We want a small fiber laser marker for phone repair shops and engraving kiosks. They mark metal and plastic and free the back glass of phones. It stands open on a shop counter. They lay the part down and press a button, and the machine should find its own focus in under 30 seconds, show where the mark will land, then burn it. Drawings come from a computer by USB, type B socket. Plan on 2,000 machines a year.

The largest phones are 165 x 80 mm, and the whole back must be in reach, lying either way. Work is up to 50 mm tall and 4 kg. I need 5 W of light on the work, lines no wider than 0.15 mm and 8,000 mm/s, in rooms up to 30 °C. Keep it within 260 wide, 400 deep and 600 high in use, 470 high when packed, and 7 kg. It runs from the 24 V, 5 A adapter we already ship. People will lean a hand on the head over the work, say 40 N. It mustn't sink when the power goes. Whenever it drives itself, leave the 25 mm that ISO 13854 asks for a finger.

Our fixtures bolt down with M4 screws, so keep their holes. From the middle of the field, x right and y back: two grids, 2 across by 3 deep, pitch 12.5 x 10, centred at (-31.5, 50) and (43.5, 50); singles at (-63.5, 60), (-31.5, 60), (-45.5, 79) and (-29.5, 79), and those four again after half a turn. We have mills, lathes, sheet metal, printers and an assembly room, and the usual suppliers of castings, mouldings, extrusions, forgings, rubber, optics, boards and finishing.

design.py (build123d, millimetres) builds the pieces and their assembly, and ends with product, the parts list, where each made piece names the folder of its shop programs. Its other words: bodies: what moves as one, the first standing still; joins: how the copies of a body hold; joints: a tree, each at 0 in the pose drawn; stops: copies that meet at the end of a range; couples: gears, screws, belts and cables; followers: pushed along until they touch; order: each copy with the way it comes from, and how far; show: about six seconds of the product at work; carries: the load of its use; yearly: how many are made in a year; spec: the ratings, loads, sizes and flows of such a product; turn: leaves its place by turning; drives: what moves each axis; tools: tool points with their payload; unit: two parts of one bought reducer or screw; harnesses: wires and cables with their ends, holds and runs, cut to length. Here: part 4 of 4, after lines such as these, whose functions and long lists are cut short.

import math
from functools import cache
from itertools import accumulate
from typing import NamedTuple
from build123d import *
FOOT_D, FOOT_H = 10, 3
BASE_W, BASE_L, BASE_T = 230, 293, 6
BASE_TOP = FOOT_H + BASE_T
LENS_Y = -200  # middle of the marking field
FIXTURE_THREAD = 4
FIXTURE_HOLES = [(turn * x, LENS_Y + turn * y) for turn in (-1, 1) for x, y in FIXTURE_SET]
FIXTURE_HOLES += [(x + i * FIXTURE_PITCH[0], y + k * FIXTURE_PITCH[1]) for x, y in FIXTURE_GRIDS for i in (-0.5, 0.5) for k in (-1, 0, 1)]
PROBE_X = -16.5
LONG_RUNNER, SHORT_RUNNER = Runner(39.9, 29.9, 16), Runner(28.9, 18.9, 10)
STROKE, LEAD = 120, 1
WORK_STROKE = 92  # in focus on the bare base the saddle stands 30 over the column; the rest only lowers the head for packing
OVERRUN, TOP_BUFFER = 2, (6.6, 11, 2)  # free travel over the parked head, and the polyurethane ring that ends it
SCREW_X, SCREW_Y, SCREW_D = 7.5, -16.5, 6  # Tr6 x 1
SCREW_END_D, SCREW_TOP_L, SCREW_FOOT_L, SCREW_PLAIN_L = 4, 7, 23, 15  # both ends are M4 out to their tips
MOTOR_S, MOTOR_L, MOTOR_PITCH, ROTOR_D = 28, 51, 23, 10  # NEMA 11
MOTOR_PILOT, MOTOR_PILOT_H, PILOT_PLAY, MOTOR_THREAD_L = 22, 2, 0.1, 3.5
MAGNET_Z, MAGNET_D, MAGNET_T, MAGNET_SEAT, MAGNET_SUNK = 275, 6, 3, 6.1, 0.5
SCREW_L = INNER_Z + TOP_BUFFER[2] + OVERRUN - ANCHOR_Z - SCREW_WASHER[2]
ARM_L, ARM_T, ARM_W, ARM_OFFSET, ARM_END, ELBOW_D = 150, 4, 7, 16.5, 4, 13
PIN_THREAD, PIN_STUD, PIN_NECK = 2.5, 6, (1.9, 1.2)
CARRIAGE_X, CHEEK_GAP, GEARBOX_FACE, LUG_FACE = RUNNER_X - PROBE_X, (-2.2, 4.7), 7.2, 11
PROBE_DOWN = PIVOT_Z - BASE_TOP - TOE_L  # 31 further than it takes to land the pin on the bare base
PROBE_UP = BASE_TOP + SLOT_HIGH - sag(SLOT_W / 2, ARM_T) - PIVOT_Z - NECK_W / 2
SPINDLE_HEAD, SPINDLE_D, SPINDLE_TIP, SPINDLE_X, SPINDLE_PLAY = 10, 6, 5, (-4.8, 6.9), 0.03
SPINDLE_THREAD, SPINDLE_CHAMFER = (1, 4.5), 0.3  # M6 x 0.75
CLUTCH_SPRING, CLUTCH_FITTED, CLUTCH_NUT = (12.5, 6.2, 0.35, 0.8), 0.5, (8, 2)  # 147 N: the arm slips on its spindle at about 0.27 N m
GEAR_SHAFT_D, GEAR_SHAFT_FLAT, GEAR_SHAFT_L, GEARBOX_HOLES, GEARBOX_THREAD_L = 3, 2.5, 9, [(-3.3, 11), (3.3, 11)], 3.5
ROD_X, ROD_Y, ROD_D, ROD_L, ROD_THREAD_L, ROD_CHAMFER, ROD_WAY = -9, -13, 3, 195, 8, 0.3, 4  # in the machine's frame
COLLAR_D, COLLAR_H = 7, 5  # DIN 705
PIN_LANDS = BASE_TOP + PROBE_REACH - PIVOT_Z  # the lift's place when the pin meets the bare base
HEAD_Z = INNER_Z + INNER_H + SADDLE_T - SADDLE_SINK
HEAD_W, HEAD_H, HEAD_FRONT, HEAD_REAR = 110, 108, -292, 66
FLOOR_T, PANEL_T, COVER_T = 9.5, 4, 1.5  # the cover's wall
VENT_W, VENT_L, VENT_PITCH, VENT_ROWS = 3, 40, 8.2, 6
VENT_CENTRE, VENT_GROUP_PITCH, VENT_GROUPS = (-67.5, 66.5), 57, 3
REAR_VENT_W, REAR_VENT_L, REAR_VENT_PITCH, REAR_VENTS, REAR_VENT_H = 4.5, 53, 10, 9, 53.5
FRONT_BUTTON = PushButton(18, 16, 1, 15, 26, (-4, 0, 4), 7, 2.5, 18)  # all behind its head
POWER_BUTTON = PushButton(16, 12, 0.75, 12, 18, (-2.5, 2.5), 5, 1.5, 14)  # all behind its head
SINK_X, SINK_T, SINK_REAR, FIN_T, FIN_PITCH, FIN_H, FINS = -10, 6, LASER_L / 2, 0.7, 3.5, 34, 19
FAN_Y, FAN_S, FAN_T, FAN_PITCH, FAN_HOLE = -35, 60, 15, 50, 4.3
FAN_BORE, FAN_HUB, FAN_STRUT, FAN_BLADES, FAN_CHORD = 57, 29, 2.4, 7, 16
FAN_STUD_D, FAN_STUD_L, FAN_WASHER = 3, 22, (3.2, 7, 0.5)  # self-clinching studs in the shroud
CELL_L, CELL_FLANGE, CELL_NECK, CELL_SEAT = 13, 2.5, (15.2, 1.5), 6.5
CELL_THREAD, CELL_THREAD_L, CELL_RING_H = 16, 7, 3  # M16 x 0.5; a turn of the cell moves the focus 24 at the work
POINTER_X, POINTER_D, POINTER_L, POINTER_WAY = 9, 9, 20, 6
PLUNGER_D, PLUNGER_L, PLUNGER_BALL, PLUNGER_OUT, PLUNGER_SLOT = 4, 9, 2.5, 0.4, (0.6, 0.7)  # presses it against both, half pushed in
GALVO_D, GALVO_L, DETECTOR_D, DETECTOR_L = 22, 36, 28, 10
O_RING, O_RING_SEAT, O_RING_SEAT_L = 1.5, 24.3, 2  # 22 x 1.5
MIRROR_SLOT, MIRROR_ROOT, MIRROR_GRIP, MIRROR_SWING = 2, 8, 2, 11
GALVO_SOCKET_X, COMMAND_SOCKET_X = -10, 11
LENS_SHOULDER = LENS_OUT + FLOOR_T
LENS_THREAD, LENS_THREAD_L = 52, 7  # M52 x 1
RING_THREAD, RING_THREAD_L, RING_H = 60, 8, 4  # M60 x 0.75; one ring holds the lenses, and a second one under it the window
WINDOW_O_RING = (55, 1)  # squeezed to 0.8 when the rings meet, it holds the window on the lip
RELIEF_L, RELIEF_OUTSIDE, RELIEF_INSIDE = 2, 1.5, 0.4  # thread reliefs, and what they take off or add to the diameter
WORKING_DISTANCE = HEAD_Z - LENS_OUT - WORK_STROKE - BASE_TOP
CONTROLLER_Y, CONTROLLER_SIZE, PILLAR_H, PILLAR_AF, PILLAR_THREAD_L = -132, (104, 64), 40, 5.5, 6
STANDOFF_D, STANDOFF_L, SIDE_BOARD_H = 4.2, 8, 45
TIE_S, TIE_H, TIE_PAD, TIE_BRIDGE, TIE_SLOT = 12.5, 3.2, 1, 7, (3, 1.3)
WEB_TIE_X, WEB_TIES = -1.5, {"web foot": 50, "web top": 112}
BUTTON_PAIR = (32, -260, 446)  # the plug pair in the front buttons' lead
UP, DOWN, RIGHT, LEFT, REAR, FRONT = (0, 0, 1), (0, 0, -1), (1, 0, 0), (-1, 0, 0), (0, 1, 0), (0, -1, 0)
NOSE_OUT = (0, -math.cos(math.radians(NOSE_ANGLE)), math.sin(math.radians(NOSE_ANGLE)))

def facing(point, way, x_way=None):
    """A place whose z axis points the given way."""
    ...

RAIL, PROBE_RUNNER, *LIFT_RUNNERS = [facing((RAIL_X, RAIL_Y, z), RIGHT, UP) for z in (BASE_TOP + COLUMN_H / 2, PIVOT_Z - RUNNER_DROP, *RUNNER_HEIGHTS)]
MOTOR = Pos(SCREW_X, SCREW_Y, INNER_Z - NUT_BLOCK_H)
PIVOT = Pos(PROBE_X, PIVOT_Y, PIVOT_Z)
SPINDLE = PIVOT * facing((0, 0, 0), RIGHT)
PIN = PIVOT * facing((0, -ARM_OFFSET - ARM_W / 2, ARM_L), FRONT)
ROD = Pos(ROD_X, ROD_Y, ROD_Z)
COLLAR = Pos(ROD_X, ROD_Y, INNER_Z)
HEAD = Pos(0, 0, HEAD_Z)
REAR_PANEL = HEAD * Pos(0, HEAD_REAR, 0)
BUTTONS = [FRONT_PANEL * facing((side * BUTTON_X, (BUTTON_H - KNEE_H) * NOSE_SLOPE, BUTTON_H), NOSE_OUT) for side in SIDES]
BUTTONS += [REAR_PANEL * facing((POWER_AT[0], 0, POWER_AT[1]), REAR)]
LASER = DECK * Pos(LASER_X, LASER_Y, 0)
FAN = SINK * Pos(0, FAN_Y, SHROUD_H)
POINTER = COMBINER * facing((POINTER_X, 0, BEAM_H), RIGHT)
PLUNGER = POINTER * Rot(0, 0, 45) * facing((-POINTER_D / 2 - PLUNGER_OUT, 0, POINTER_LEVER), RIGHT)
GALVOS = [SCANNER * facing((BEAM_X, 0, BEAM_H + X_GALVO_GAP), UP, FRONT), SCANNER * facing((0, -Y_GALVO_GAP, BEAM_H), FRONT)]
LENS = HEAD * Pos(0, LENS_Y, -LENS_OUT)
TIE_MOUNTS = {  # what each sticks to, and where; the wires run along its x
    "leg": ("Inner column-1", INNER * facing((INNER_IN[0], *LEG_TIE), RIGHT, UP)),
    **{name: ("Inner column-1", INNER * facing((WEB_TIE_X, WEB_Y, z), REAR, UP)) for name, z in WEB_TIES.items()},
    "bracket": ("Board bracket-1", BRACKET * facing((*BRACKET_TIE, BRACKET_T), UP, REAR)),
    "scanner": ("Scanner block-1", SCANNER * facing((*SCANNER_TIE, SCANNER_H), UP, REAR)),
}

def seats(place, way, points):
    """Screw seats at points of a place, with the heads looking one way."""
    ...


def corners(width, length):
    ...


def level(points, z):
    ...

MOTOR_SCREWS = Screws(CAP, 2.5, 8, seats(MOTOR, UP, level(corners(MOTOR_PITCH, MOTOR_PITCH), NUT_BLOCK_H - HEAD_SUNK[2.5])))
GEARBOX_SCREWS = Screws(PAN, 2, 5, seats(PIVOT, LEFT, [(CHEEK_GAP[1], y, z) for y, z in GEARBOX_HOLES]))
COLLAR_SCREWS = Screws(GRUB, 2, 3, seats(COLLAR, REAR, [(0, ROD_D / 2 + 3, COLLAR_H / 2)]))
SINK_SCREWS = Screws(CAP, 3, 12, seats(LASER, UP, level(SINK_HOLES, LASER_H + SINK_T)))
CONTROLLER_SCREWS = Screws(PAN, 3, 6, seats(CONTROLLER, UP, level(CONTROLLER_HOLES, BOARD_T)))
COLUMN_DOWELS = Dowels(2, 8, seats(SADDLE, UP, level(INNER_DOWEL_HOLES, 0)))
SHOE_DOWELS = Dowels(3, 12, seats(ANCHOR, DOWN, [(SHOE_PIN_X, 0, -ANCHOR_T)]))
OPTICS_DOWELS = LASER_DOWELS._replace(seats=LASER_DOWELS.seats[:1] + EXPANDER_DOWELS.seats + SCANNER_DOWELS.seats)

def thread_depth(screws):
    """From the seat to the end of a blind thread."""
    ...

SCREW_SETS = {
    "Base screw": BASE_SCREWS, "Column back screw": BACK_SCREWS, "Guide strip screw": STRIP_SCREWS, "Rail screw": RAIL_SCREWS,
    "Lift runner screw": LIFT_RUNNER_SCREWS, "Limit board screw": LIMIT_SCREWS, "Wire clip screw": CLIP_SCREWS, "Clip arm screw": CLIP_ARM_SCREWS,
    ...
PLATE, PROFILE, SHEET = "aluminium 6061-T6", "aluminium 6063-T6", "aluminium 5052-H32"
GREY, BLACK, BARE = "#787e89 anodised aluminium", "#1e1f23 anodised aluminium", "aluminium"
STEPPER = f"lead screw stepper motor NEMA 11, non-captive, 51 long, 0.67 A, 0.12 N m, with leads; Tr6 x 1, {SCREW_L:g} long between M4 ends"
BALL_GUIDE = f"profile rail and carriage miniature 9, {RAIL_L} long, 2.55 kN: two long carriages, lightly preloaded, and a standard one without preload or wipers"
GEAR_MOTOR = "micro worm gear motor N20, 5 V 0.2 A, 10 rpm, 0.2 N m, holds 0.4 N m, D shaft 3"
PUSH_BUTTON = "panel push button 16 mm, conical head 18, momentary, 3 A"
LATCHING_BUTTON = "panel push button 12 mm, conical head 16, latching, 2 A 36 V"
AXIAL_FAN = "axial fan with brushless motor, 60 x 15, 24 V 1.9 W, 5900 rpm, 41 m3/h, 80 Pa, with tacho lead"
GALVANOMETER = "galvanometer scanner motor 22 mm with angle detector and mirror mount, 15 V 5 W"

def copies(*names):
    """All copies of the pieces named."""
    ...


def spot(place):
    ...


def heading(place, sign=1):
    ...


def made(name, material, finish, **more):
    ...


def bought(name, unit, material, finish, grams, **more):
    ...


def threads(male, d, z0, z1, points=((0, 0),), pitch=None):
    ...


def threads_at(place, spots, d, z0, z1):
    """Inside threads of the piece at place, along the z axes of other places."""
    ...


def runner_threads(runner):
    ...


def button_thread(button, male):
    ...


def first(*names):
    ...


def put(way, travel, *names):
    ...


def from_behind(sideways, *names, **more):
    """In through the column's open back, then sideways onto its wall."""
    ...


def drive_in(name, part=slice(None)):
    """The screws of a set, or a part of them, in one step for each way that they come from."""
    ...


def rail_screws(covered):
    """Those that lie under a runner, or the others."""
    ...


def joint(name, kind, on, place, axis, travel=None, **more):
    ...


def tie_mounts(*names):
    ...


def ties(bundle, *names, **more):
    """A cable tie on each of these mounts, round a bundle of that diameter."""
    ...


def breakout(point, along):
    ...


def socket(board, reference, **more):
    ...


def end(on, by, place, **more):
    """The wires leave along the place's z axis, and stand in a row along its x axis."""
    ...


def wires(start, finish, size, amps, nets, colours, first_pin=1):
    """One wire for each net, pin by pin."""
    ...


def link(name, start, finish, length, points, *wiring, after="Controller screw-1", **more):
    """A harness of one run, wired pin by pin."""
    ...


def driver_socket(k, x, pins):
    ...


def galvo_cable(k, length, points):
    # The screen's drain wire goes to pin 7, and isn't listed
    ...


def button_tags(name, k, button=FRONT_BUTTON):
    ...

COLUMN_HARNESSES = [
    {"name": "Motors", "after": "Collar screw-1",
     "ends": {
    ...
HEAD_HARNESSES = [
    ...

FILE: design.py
    link("Fan", socket("Controller", "J5"), end("Fan frame-1", "lead", FAN * facing((0, -FAN_S / 2, FAN_STRUT / 2), FRONT), pitch=1.2), 50, [(-15, -98, 519)],
         "AWG26", 0.08, "+24V GND TACHO", "red black yellow"),
    link("Pointer", socket("Controller", "J9"), end("Red pointer-1", "lead", POINTER * Pos(0, 0, POINTER_L), pitch=1.2), 90, [(47, -164, 495), (47, -169, 478), (44, -156, 463)],
         "AWG28", 0.025, "+5V POINTER", "red black"),
    link("X command", socket("Controller", "J7"), driver_socket(0, COMMAND_SOCKET_X, 5), 55, [(35, -174, 503)], "AWG26", 0.6, "+15V GND -15V X+ X-", "red black blue white green", cover="twisted"),
    link("Y command", socket("Controller", "J6"), driver_socket(1, COMMAND_SOCKET_X, 5), 75, [(-32, -175, 501), (-36, -200, 499)], "AWG26", 0.6, "+15V GND -15V Y+ Y-",
         "red black blue white green", cover="twisted"),
    galvo_cable(0, 60, [(34, -207, 510)]),
    galvo_cable(1, 135, [(-22, -225, 526)]),

    # The front panel's buttons end in a plug, which is joined to its mate outside the head.
    {"name": "Button lead", "after": "Controller screw-1",
     "ends": {"plug": socket("Controller", "J8"), "pair": end("Head floor-1", "JST SM 4", facing(BUTTON_PAIR, REAR), mates="Buttons.pair")},
     "holds": ties(2, "scanner"),
     "runs": [["plug", 72, [16, -175, 497], "scanner", 90, [26, -240, 480], [32, -239, 455], "pair"]],
     "wires": wires("plug", "pair", "AWG28", 0.002, "FOCUS_KEY GND START_KEY GND", "white black green black")},
    {"name": "Buttons", "after": "Button nut-1",
     "ends": {"pair": end("Head floor-1", "JST SM 4", facing(BUTTON_PAIR, FRONT), mates="Button lead.pair", after="Cover-1"), "focus": button_tags("Button-1", 0), "start": button_tags("Button-2", 1)},
     "holds": {"fork": breakout((22, -256, 478), REAR)},
     "runs": [["pair", 70, [28, -281, 460], "fork", 70, [10, -240, 486], [-18, -238, 490], "focus"], ["fork", 40, [34, -238, 484], "start"]],
     "wires": [*wires("pair", "focus", "AWG28", 0.002, "FOCUS_KEY GND", "white black"), *wires("pair", "start", "AWG28", 0.002, "START_KEY GND", "green black", first_pin=3)]},
]

product = {
    "name": "Desktop fiber laser marking machine",
    "yearly": 2000,
    "pieces": {
        **made("Base", PLATE, GREY, threads=threads(False, FIXTURE_THREAD, 0, -BASE_T, FIXTURE_HOLES)),
        **made("Outer column", PROFILE, GREY),
        **made("Column back", SHEET, GREY),
        **made("Guide strip", "acetal (POM)", "black plastic"),
        **made("Screw bracket", PLATE, BLACK),
        **made("Nut block", PLATE, GREY),
        **made("Inner column", PROFILE, GREY),
        **made("Inner back", SHEET, GREY),
        **made("Saddle", PLATE, GREY),
        **made("Probe carriage", PLATE, BLACK, threads=threads_at(PIVOT, [ROD], ROD_D, ROD_THREAD_L, 0)),
        **made("Probe arm", PLATE, BLACK, threads=threads_at(PIVOT, [PIN], PIN_THREAD, 0, -ARM_W)),
        **made("Probe pin", "stainless steel 303", "stainless steel", threads=threads(True, PIN_THREAD, -PIN_NECK[1], -PIN_STUD)),
        **made("Probe rod", "stainless steel 304", "stainless steel", threads=threads(True, ROD_D, ROD_THREAD_L, 0)),
        **made("Probe spindle", "stainless steel 303", "stainless steel", threads=threads(True, SPINDLE_D, *SPINDLE_THREAD)),
        **made("Head floor", PROFILE, GREY),
        **made("Cover", PROFILE, GREY),
        **made("Front panel", SHEET, GREY),
        **made("Rear panel", SHEET, GREY),
        **made("Heat sink", PROFILE, BARE),
        **made("Shroud", SHEET, BARE),
        **made("Expander mount", PLATE, BLACK),
        **made("Expander tube", PLATE, BLACK, threads=threads(False, CELL_THREAD, 0, CELL_THREAD_L)),
        **made("Focus cell", PLATE, BLACK, threads=threads(True, CELL_THREAD, CELL_FLANGE + CELL_NECK[1], CELL_L)),
        **made("Cell ring", PLATE, BLACK, threads=threads(False, CELL_THREAD, 0, CELL_RING_H)),
        **made("Combiner holder", PLATE, BLACK),
        **made("Scanner block", PLATE, BLACK, threads=threads(False, LENS_THREAD, 0, LENS_THREAD_L)),
        **made("Galvo clamp", PLATE, BLACK),
        **made("Lens barrel", PLATE, BLACK, threads=threads(True, LENS_THREAD, LENS_SHOULDER + RELIEF_L, LENS_SHOULDER + LENS_THREAD_L)
               + threads(False, RING_THREAD, 0, RING_THREAD_L)),
        **made("Lower spacer", PLATE, BLACK),
        **made("Upper spacer", PLATE, BLACK),
        **made("Lens ring", PLATE, BLACK, threads=threads(True, RING_THREAD, 0, RING_H)),
        **made("Board bracket", SHEET, BLACK),
        **made("Controller board", "FR4", "green plastic"),
        **made("Laser driver board", "FR4", "green plastic"),
        **made("Lift driver board", "FR4", "green plastic"),
        **made("Limit board", "FR4", "green plastic"),
        **made("Wire clip", "stainless steel 304", "stainless steel"),
        **made("Clip arm", SHEET, BARE),
        **made("Beam seal", "foam", "black foam"),
        **made("Screw shoe", PLATE, BLACK),
        **made("Top buffer", "rubber PU", "black rubber"),
        **made("Plenum", SHEET, BARE),
        **made("Plenum gasket", "foam", "black foam"),
        **made("Window ring", PLATE, BLACK, threads=threads(True, RING_THREAD, 0, RING_H)),
        **bought("Lift motor", STEPPER, "laminated steel", "black paint", 175,
                 threads=threads(False, MOTOR_SCREWS.d, 0, -MOTOR_THREAD_L, corners(MOTOR_PITCH, MOTOR_PITCH))),
        **bought("Lead nut", STEPPER, "phosphor bronze", "bronze", 22, threads=threads(False, SCREW_D, -MOTOR_L, 0, pitch=LEAD)),
        **bought("Lead screw", STEPPER, "stainless steel 303", "stainless steel", 35, threads=threads(True, SCREW_D, 0, SCREW_L, pitch=LEAD)
                 + threads(True, SCREW_END_D, -SCREW_PLAIN_L, -SCREW_FOOT_L) + threads(True, SCREW_END_D, SCREW_L, SCREW_L + SCREW_TOP_L)),
        **bought("Lift rail", BALL_GUIDE, "bearing steel", "ground steel", 110),
        **bought("Lift runner", BALL_GUIDE, "bearing steel", "ground steel", 26, threads=runner_threads(LONG_RUNNER)),
        **bought("Probe runner", BALL_GUIDE, "bearing steel", "ground steel", 16, threads=runner_threads(SHORT_RUNNER)),
        **bought("Probe motor", GEAR_MOTOR, "steel", "zinc steel", 14,
                 threads=threads_at(PIVOT, seats(SPINDLE, UP, level(GEARBOX_HOLES, GEARBOX_FACE)), GEARBOX_SCREWS.d, 0, GEARBOX_THREAD_L)),
        **bought("Probe motor shaft", GEAR_MOTOR, "steel", "ground steel", 1),
        **bought("Clutch spring", "disc spring DIN 2093 C, 12.5 x 6.2 x 0.35, 151 N", "spring steel 51CrV4", "phosphated, dark grey", 0.25, flexible=True),
        **bought("Clutch nut", "panel nut M6 x 0.75, 8 across flats", "brass", "nickel", 0.5, threads=threads(False, SPINDLE_D, 0, CLUTCH_NUT[1])),
        **bought("Probe collar", "shaft collar DIN 705 A, 3 x 7 x 5", "steel", "zinc steel", 1.1,
                 threads=threads_at(COLLAR, seats(COLLAR, REAR, [(0, 0, COLLAR_H / 2)]), COLLAR_SCREWS.d, COLLAR_D / 2, ROD_D / 2)),
        **bought("Focus sensor", "slotted photo sensor 13.4 x 12 x 12, gap 6, 5 V 15 mA, NPN output on when lit, with leads", "pbt", "black plastic", 1.5),
        **bought("Button", PUSH_BUTTON, "stainless steel 304", "chrome", 14, threads=button_thread(FRONT_BUTTON, male=True)),
        **bought("Button cap", PUSH_BUTTON, "stainless steel 304", "stainless steel", 2),
        **bought("Power button", LATCHING_BUTTON, "stainless steel 304", "chrome", 7, threads=button_thread(POWER_BUTTON, male=True)),
        **bought("Power button cap", LATCHING_BUTTON, "stainless steel 304", "chrome", 1),
        **bought("Button nut", "panel nut M16 x 1, 18 across flats", "brass", "nickel", 2, threads=button_thread(FRONT_BUTTON, male=False)),
        **bought("Power button nut", "panel nut M12 x 0.75, 14 across flats", "brass", "nickel", 1.1, threads=button_thread(POWER_BUTTON, male=False)),
        **bought("Power inlet", "snap-in DC power inlet, 3 pins, 24 V 7 A, 10 x 11.5", "PA6", "black plastic", 2),
        **bought("Laser source", "pulsed fiber laser source 1064 nm, 6 W output, pump diode 8 V 5 A 40 W, sealed, with thermistor and gated Q-switch driver", "aluminium", BARE, 480,
                 threads=threads_at(LASER, SINK_SCREWS.seats, SINK_SCREWS.d, -SINK_T, -thread_depth(SINK_SCREWS))),
        **bought("Fan frame", AXIAL_FAN, "pbt, glass-filled", "black plastic", 24),
        **bought("Fan rotor", AXIAL_FAN, "pbt, glass-filled", "dark grey plastic", 16),
        **bought("Spreading lens", "singlet lens 6 mm, plano-concave, f -10 mm, coated for 1064 nm", "glass", "clear glass", 0.14),
        **bought("Collimating lens", "singlet lens 12 mm, plano-convex, f 40 mm, coated for 1064 nm", "glass", "clear glass", 0.73),
        **bought("Combiner glass", "beam combiner 18 x 16 x 2, passes 1064 nm, reflects 650 nm", "glass", "clear glass", 1.45),
        **bought("Red pointer", "laser diode module 650 nm 1 mW, 5 V, 9 x 20", "brass", "brass", 6),
        **bought("Pointer plunger", "ball plunger M4 x 9, slot, steel, 4 to 9 N", "mild steel", "blackened steel", 0.73, threads=threads(True, PLUNGER_D, -PLUNGER_L, 0)),
        **bought("Galvo motor", GALVANOMETER, "steel", "nickel", 85),
        **bought("Galvo rotor", GALVANOMETER, "stainless steel 303", "ground steel", 5),
        **bought("X mirror", "scan mirror 12.6 x 15 x 1.7, coated silicon", "silicon", "gold", 0.7),
        **bought("Y mirror", "scan mirror 13.7 x 20.3 x 2, coated silicon", "silicon", "gold", 1.2),
        **bought("Galvo driver", "galvo servo driver module on its cooling plate, +-15 V 5 W, tuned to its galvo", "aluminium", "dark blue plastic", 35),
        # The three elements of the flat-field lens are ground to order.
        **bought("Lower lens", "f-theta element 58 mm, positive meniscus, N-SF11, R 105 and 175, coated for 1064 nm", "glass", "clear glass", 44),
        **bought("Middle lens", "f-theta element 58 mm, plano-convex, N-SF11, R 85, coated for 1064 nm", "glass", "clear glass", 47),
        **bought("Upper lens", "f-theta element 44 mm, biconcave, N-BK7, R 58 and 500, coated for 1064 nm", "glass", "clear glass", 19),
        **bought("Lens window", "protective window 57 x 1.5, fused silica, coated for 1064 nm", "glass", "clear glass", 8.4),
        **bought("Diamond pin", "diamond locating pin, shank 3 m6 x 4, head 2.96 x 4, hardened", "stainless steel 420", "ground steel", 0.35),
        **bought("Pillar", "aluminium hexagon pillar M3 x 40 with a stud of 6", "aluminium", BARE, 2.8,
                 threads=threads(True, CONTROLLER_SCREWS.d, 0, -PILLAR_THREAD_L) + threads(False, CONTROLLER_SCREWS.d, PILLAR_H, PILLAR_H - PILLAR_THREAD_L)),
        **bought("Tie mount", f"self-adhesive cable tie mount {TIE_S} x {TIE_S} x {TIE_H}, for ties 2.5 wide", "PA66", "black plastic", 0.3),
        "Foot": {"bought": f"FOOT {FOOT_D}x{FOOT_H}"},
        "Buffer": {"bought": f"FOOT {FOOT_D}x{FOOT_H}"},
        "Magnet": {"bought": f"MAGNET {MAGNET_D}x{MAGNET_T}"},
        "Galvo O-ring": {"bought": f"ORING {GALVO_D}x{O_RING}"},
        "Window O-ring": {"bought": "ORING {}x{}".format(*WINDOW_O_RING)},
        "Shoe pin": {"bought": f"ISO2338 {SHOE_DOWELS.d}x{SHOE_DOWELS.length}"},
        "Column dowel": {"bought": f"ISO2338 {COLUMN_DOWELS.d}x{COLUMN_DOWELS.length}"},
        "Optics dowel": {"bought": f"ISO2338 {OPTICS_DOWELS.d}x{OPTICS_DOWELS.length}"},
        "Lock nut": {"bought": f"ISO10511 M{SCREW_END_D}"},
        "Lead screw washer": {"bought": f"ISO7089 M{SCREW_END_D}"},
        "Fan stud": {"bought": f"STUD M{FAN_STUD_D}x{FAN_STUD_L}"},
        "Fan washer": {"bought": f"ISO7089 M{FAN_STUD_D}"},
        "Fan nut": {"bought": f"ISO10511 M{FAN_STUD_D}"},
        "Standoff": {"bought": f"STANDOFF M3x{STANDOFF_L}"},
        **{name: {"bought": f"{screws.standard} M{screws.d}x{screws.length}", "finish": "stainless steel"} for name, screws in SCREW_SETS.items()},
    },
    "bodies": {
        "frame": ["Base-1"],
        "lift": copies(
            "Lift motor", "Nut block", "Inner column", "Inner back", "Lift runner", "Lift runner screw", "Limit board", "Limit board screw",
            "Saddle", "Column dowel", "Focus sensor", "Wire clip-1", "Wire clip screw-1", "Head floor", "Cover", "Front panel",
            "Rear panel", "Button", "Power button", "Button nut", "Power button nut", "Power inlet", "Laser source", "Heat sink", "Shroud", "Fan frame",
            "Expander mount", "Expander tube", "Focus cell", "Cell ring", "Spreading lens", "Collimating lens", "Combiner holder", "Combiner glass", "Red pointer",
            "Beam seal", "Scanner block", "Galvo O-ring", "Galvo clamp", "Galvo motor", "Galvo driver", "Lens barrel", "Lower lens", "Middle lens", "Upper lens",
            "Lower spacer", "Upper spacer", "Lens ring", "Lens window", "Pointer plunger", "Pillar", "Controller board", "Board bracket", "Standoff", "Laser driver board",
            "Lift driver board", "Motor screw", "Nut block screw", "Inner back screw", "Saddle screw", "Head screw", "Sensor screw",
            "Front panel screw", "Rear panel screw", "Laser screw", "Heat sink screw", "Shroud screw", "Fan stud", "Fan washer", "Fan nut",
            "Optics screw", "Expander screw", "Pointer screw", "Scanner screw", "Galvo clamp screw", "Pinch screw", "Galvo driver screw",
            "Bracket screw", "Controller screw", "Board screw", "Optics dowel", "Diamond pin", "Top buffer", "Plenum", "Plenum screw", "Plenum gasket",
            "Window ring", "Window O-ring", *tie_mounts(*TIE_MOUNTS)),
        "lift nut": ["Lead nut-1"],
        "probe slide": copies("Probe runner", "Probe carriage", "Probe motor", "Probe rod", "Probe collar", "Runner screw", "Probe motor screw", "Collar screw",
                              "Arm stop screw", "Clip arm", "Clip arm screw", "Wire clip-2", "Wire clip screw-2"),
        "probe arm": copies("Probe motor shaft", "Probe spindle", "Clutch spring", "Clutch nut", "Probe arm", "Probe pin"),
        "x mirror": ["Galvo rotor-1", "X mirror-1"],
        "y mirror": ["Galvo rotor-2", "Y mirror-1"],
        "fan": ["Fan rotor-1"],
        "focus button": ["Button cap-1"],
        "start button": ["Button cap-2"],
        "power button": ["Power button cap-1"],
    },
    # Also thread locker on all set screws, the runners' screws, the plunger, the clutch nut, the probe's rod and pin and the lens ring,
    # thermal paste under the heat sink and the galvo drivers, and PTFE-filled lithium grease, NLGI 2, on the lead screw and under its washer
    "joins": [
        *[[foot, "Base-1", "glue"] for foot in copies("Foot")],
        *[[standoff, "Board bracket-1", "press"] for standoff in copies("Standoff")],
        *[[stud, "Shroud-1", "press"] for stud in copies("Fan stud")],
        *[[clamp, galvo, "clamp"] for clamp, galvo in zip(copies("Galvo clamp"), copies("Galvo motor"))],
        *[[*tie_mounts(name), host, "glue"] for name, (host, _) in TIE_MOUNTS.items()],
        ["Buffer-1", "Screw bracket-1", "glue"],
        ["Top buffer-1", "Nut block-1", "glue"],
        ["Shoe pin-1", "Screw bracket-1", "press"],
        *[[dowel, "Inner column-1", "press"] for dowel in copies("Column dowel")],
        *[[dowel, "Head floor-1", "press"] for dowel in copies("Optics dowel", "Diamond pin")],
        ["Magnet-1", "Outer column-1", "glue"],
        ["Power inlet-1", "Rear panel-1", "snap"],
        ["Expander mount-1", "Expander tube-1", "clamp"],
        ["Spreading lens-1", "Expander tube-1", "glue"],
        ["Collimating lens-1", "Focus cell-1", "glue"],
        ["Combiner glass-1", "Combiner holder-1", "glue"],
        ["Plenum gasket-1", "Rear panel-1", "glue"],
        *[[seal, host, "glue"] for seal, host in zip(copies("Beam seal"), ("Laser source-1", "Combiner holder-1", "Combiner holder-1"))],
        ["X mirror-1", "Galvo rotor-1", "glue"],
        ["Y mirror-1", "Galvo rotor-2", "glue"],
    ],
    "joints": [
        joint("lift", "slide", "frame", MOTOR, UP, [-STROKE, OVERRUN]),
        joint("lift nut", "hinge", "lift", MOTOR, UP),
        joint("probe slide", "slide", "frame", PROBE_RUNNER, UP, [-PROBE_DOWN, PROBE_UP]),  # work up to 74 tall; 55 is rated
        joint("probe arm", "hinge", "probe slide", PIVOT, RIGHT, [0, 90]),
        joint("x mirror", "hinge", "lift", GALVOS[0], UP, [-MIRROR_SWING, MIRROR_SWING]),
        joint("y mirror", "hinge", "lift", GALVOS[1], FRONT, [-MIRROR_SWING, MIRROR_SWING]),
        joint("fan", "hinge", "lift", FAN, DOWN),
        *[joint(f"{name} button", "slide", "lift", place, heading(place, -1), [0, button.travel])
          for name, place, button in zip(("focus", "start", "power"), BUTTONS, (FRONT_BUTTON, FRONT_BUTTON, POWER_BUTTON))],
    ],
    "stops": [
        {"joint": "lift", "at": OVERRUN, "between": ["Top buffer-1", "Lead screw washer-1"]},
        {"joint": "lift", "at": -STROKE, "between": ["Lift motor-1", "Buffer-1"]},
        {"joint": "probe slide", "at": -PROBE_DOWN, "between": ["Probe carriage-1", "Base-1"]},
        {"joint": "probe slide", "at": PROBE_UP, "between": ["Probe arm-1", "Outer column-1"]},
        {"joint": "probe arm", "at": 0, "between": ["Probe arm-1", "Probe carriage-1"]},
        {"joint": "probe arm", "at": 90, "between": ["Probe arm-1", "Arm stop screw-1"]},
    ],
    "couples": [{"follows": "lift nut", "drive": "lift", "ratio": 360 / LEAD, "between": ["Lead nut-1", "Lead screw-1"], "unit": True}],
    # The probe hangs by its collar on the nut block until its pin lands; the head goes on until the rod darkens the sensor.
    # It backs up until the arm can fold clear of the slot's end, and then sinks into focus, a counted 13 under the trip.
    # On work over 17 tall the arm levers its slide up as it unfolds. A trip within the first 5 means work too tall or a broken lead, and is refused.
    "followers": [{"joint": "probe slide", "between": ["Probe collar-1", "Nut block-1"], "toward": -1}],
    "drives": [
        # Half of 0.12 N m at 600 rpm through a lead of 1 with a friction of 0.19; the thread holds the head without current.
        # It has its full current both ways, and a stall sends it back. The head parks a counted 4 past the upper switch, clear of the buffer.
        # Focusing never reaches the lower switches, which trip while the saddle is still 25 to 29 over the column. From there the head
        # only creeps down, at 2 mm a second and 40% of the current, while the focus button is held, and rises if it is let go on the way.
        {"joint": "lift", "by": ["Lift motor-1", "Lead nut-1"], "rated": 85, "peak": 170, "speed": 10, "brake": False},
        # With the pin on the work the arm carries only its slide, 0.11 N m. The motor stays on, at a current limited to 0.2 N m,
        # and keeps the elbow on its stop screw, so the gears' play is never run through. The peak is the clutch's.
        {"joint": "probe arm", "by": ["Probe motor-1", "Probe motor shaft-1"], "rated": 0.2, "peak": 0.27, "speed": 60, "brake": False},
        # Behind a lens of 275 the spot's 10,000 mm a second take 1,040 degrees a second.
        {"joint": "x mirror", "by": ["Galvo motor-1", "Galvo rotor-1"], "rated": 0.01, "peak": 0.04, "speed": 1140, "brake": False},
        {"joint": "y mirror", "by": ["Galvo motor-2", "Galvo rotor-2"], "rated": 0.01, "peak": 0.04, "speed": 1140, "brake": False},
        {"joint": "fan", "by": ["Fan frame-1", "Fan rotor-1"], "rated": 0.001, "peak": 0.002, "speed": 35400, "brake": False},
    ],
    # The beam is open (Class 4): the machine has no shield, interlock or stop button, and the power button cuts every supply.
    #
    # Supply              Source                                                          Harness
    # 24 V 5 A            inlet; 6.3 A fuse and main transistor on the laser driver       Inlet
    # 24 V 2.5 A          second fuse on the laser driver                                 Lift supply, Controller supply
    # 8 V 5 A             current source on the laser driver                              Laser
    # +-15 V 2 A          converter on the controller, with 1000 uF a rail                X command, Y command
    # 5 V 0.5 A           one converter each on controller and lift driver
    # 3.3 V 0.1 A         one regulator each on controller, lift driver and laser driver
    # earth               inlet; laser driver's upper rear standoff, bracket, head floor  Inlet
    #
    # Load or sensor      Drive or input                                                  Harness
    # pump diode          laser driver J6, 8 V 5 A, through a series switch; armed        Laser, Laser signals
    # Q-switch            laser driver J7, 24 V 0.15 A; gate and pulse rate               Laser, Laser signals
    # thermistor          laser driver J7; latches the pump off if hot, open or shorted   Laser
    # power button        laser driver J2; switches the main transistor                   Power button
    # lift motor          lift driver J3, limit board J2, 24 V, 0.67 A a phase            Column, Motors
    # probe motor         lift driver J3, limit board J3, 5 V 0.2 A                       Column, Motors
    # limit switches      lift driver J3, 5 V                                             Column
    # focus sensor        lift driver J3, limit board J4, 5 V 0.015 A                     Column, Focus sensor
    # galvos              their drivers, from controller J6 and J7                        X galvo, Y galvo
    # fan                 controller J5, 24 V 0.08 A, with tacho                          Fan
    # red pointer         controller J9, 5 V 0.025 A                                      Pointer
    # front buttons       controller J8, 3.3 V                                            Buttons
    "harnesses": [*COLUMN_HARNESSES, *HEAD_HARNESSES],
    "tools": [
        {"on": "Lens barrel-1", "at": spot(LENS * Pos(0, 0, -WORKING_DISTANCE)), "payload_kg": 0},  # the focus
        {"on": "Base-1", "at": [0, LENS_Y, BASE_TOP], "payload_kg": 5},
    ],
    "carries": [{"on": ["Base-1"], "newtons": 50}],
    "order": [
        {"group": "probe", "steps": [
            first("Probe carriage"), *[put(FRONT, 20, name) for name in ("Probe arm", "Clutch nut", "Clutch spring")], put(LEFT, 20, "Probe spindle"),
            put(RIGHT, 20, "Probe motor", "Probe motor shaft"), *drive_in("Probe motor screw"), *drive_in("Arm stop screw")]},
        {"group": "anchor", "steps": [first("Screw bracket"), put(DOWN, 15, "Shoe pin"), put(UP, 60, "Buffer")]},
        {"group": "drive", "steps": [
            first("Lift motor", "Lead nut", "Lead screw"), put(UP, 20, "Nut block"), *drive_in("Motor screw"),
            put(UP, 15, "Top buffer"), put(UP, 10, "Lead screw washer-1"), put(UP, 10, "Lock nut-1"),
            *[put(DOWN, 30, name) for name in ("Lead screw washer-3", "@anchor", "Screw shoe", "Lead screw washer-2", "Lock nut-2")], *drive_in("Set screw")]},
        {"group": "slide", "steps": [
            first("Inner column"), put(UP, 10, "Column dowel"), put(RIGHT, 10, *tie_mounts("leg")), put(REAR, 30, *tie_mounts(*WEB_TIES)),
            put(REAR, 30, "Focus sensor"), *drive_in("Sensor screw")]},
        {"group": "x galvo", "steps": [first("Galvo motor-1", "Galvo rotor-1"), put(DOWN, 10, "X mirror")]},
        {"group": "y galvo", "steps": [first("Galvo motor-2", "Galvo rotor-2"), put(REAR, 10, "Y mirror")]},
        {"group": "scanner", "steps": [
            first("Scanner block"), put(UP, 10, "Galvo O-ring-1"), put(FRONT, 10, "Galvo O-ring-2"),
            put(UP, 10, "Galvo clamp-1"), put(FRONT, 10, "Galvo clamp-2"), *drive_in("Galvo clamp screw"),
            put(UP, 50, "@x galvo"), put(FRONT, 65, "@y galvo"), *drive_in("Pinch screw"),
            put(RIGHT, 10, "Galvo driver-1"), put(LEFT, 10, "Galvo driver-2"), *drive_in("Galvo driver screw"), put(UP, 10, *tie_mounts("scanner"))]},
        {"group": "cell", "steps": [first("Focus cell"), put(FRONT, 10, "Collimating lens"), put(REAR, 15, "Cell ring")]},
        {"group": "expander", "steps": [
            first("Expander tube"), put(REAR, 10, "Spreading lens"),
            put(FRONT, 35, "Expander mount"), *drive_in("Expander screw"), put(FRONT, 15, "@cell")]},
        {"group": "combiner", "steps": [
            first("Combiner holder"), put(DOWN, 35, "Combiner glass"), put(RIGHT, 25, "Red pointer"), *drive_in("Pointer screw"),
            put(heading(PLUNGER, -1), 15, "Pointer plunger"), put(FRONT, 10, "Beam seal-2"), put(REAR, 10, "Beam seal-3")]},
        {"group": "bracket", "steps": [first("Board bracket"), put(LEFT, 15, "Standoff"), put(RIGHT, 30, *tie_mounts("bracket"))]},
        {"group": "shroud", "steps": [first("Shroud"), put(DOWN, 30, "Fan stud")]},
        {"group": "head", "steps": [
            first("Head floor"), put(UP, 10, "Optics dowel", "Diamond pin"),
            put(UP, 20, "@scanner"), *drive_in("Scanner screw"),
            put(UP, 100, "Laser source"), *drive_in("Laser screw"), put(FRONT, 10, "Beam seal-1"),
            put(UP, 70, "Heat sink"), *drive_in("Heat sink screw"),
            put(UP, 70, "@shroud"), *drive_in("Shroud screw"), put(UP, 100, "Plenum"), *drive_in("Plenum screw"),
            put(UP, 30, "Fan frame", "Fan rotor"), put(UP, 10, "Fan washer"), put(UP, 10, "Fan nut"),
            put(UP, 100, "@expander"), put(UP, 100, "@combiner"), *drive_in("Optics screw"),
            put(UP, 100, "@bracket"), *drive_in("Bracket screw"),
            put(RIGHT, 30, "Laser driver board", "Lift driver board"), *drive_in("Board screw"),
            put(UP, 100, "Pillar"), put(UP, 60, "Controller board"), *drive_in("Controller screw")]},
        {"group": "window", "steps": [first("Window ring"), put(UP, 10, "Lens window"), put(UP, 10, "Window O-ring")]},
        {"group": "lens", "steps": [
            first("Lens barrel"),
            *[put(DOWN, 45, name) for name in ("Upper lens", "Upper spacer", "Middle lens", "Lower spacer", "Lower lens", "Lens ring", "@window")]]},
        {"group": "front", "steps": [
            first("Front panel"),
            put(NOSE_OUT, 30, "Button-1", "Button cap-1"), put(NOSE_OUT, 30, "Button-2", "Button cap-2"),
            put(heading(BUTTONS[0], -1), 30, "Button nut-1", "Button nut-2")]},
        {"group": "rear", "steps": [
            first("Rear panel"),
            put(REAR, 30, "Power button", "Power button cap"), put(FRONT, 30, "Power button nut"),
            put(REAR, 25, "Power inlet"), put(FRONT, 30, "Plenum gasket")]},
        first("Outer column"),
        from_behind(15, "Lift rail", "Lift runner", "Probe runner"),
        from_behind(15, *rail_screws(covered=False)),
        from_behind(15, *rail_screws(covered=True), aside={"Probe runner-1": [0, 0, 30], "Lift runner-1": [0, 0, -40], "Lift runner-2": [0, 0, -40]}),
        {"put": ["@probe"], "turn": {"at": [PROBE_X, -33, 130], "axis": list(RIGHT), "angle": 45}, "path": [[0, 90, -90]]},  # its arm is threaded through the slot
        from_behind(25, "Runner screw"),
        put(FRONT, 15, "Probe pin"), put(REAR, 50, "Magnet"),
        put(DOWN, 20, "Base"), *drive_in("Base screw"), put(DOWN, 10, "Foot"),
        put(UP, 150, "@slide"), from_behind(12, "Lift runner screw"),
        put(REAR, 30, "Limit board"), *drive_in("Limit board screw"),
        from_behind(10, "Wire clip-1"), from_behind(10, "Wire clip screw-1"),
        put(REAR, 50, "@drive"), {"put": copies("Nut block screw"), "path": [[0, 0, -20], [0, 60, 0]]},
        *drive_in("Screw bracket screw"),
        put(REAR, 20, "Clip arm"), *drive_in("Clip arm screw"), put(REAR, 20, "Wire clip-2"), put(REAR, 20, "Wire clip screw-2"),
        put(UP, 310, "Guide strip"), *drive_in("Guide strip screw"),
        put(UP, 350, "Probe rod"), {"put": copies("Probe collar"), "path": [[0, 0, 25], [0, 60, 0]]}, *drive_in("Collar screw"),
        put(UP, 20, "Saddle"), *drive_in("Saddle screw"),
        put(UP, 20, "@head"), *drive_in("Head screw"),
        put(REAR, 80, "Inner back"), *drive_in("Inner back screw"),
        put(REAR, 80, "Column back"), *drive_in("Column back screw"),
        put(REAR, 40, "@rear"), *drive_in("Rear panel screw", slice(0, None, 2)),  # it is plugged while the head is still open
        put(FRONT, 360, "Cover"), *drive_in("Rear panel screw", slice(1, None, 2)),
        put(FRONT, 60, "@front"), *drive_in("Front panel screw"),
        put(DOWN, 40, "@lens"),
    ],
    "show": [
        {"move": {"power button": POWER_BUTTON.travel, "focus button": FRONT_BUTTON.travel}, "seconds": 0.3},
        {"move": {"focus button": 0, "probe arm": 90, "fan": 720}, "seconds": 1},
        {"move": {"lift": PIN_LANDS, "fan": 1260}, "seconds": 0.75},
        {"move": {"probe arm": 0, "fan": 1800}, "seconds": 0.75},
        {"move": {"lift": -WORK_STROKE, "start button": FRONT_BUTTON.travel, "fan": 2880}, "seconds": 1.5},
        {"move": {"start button": 0, "x mirror": -10, "y mirror": -10, "fan": 3060}, "seconds": 0.25},
        {"move": {"x mirror": 10, "fan": 3240}, "seconds": 0.25},
        {"move": {"y mirror": 10, "fan": 3420}, "seconds": 0.25},
        {"move": {"x mirror": -10, "fan": 3600}, "seconds": 0.25},
        {"move": {"x mirror": 0, "y mirror": 0, "lift": 0, "fan": 4680}, "seconds": 1.5},
    ],
    "spec": {
        "size": [BASE_W, 365, HEAD_Z + HEAD_H], "grams": 6000, "volts": 24, "watts": 120,
        "mates": [["Base-1", "M4"], ["Scanner block-1", "M52x1"]],
        "work": [{"drive": "lift", "by": "motor", "out": "probe slide", "travel": PROBE_DOWN}],
        "loads": [{"on": "Cover-1", "newtons": 50, "way": list(DOWN), "at": [0, LENS_Y, HEAD_Z + HEAD_H]}],  # a hand leans on the head
        "flows": [{"of": "air", "bar": 0, "in": spot(HEAD * Pos(HEAD_W / 2 - COVER_T / 2, VENT_CENTRE[0], VENT_CENTRE[1] + VENT_PITCH / 2)),
                   "out": spot(REAR_PANEL * Pos(0, -PANEL_T / 2, REAR_VENT_H))}],
    },
}
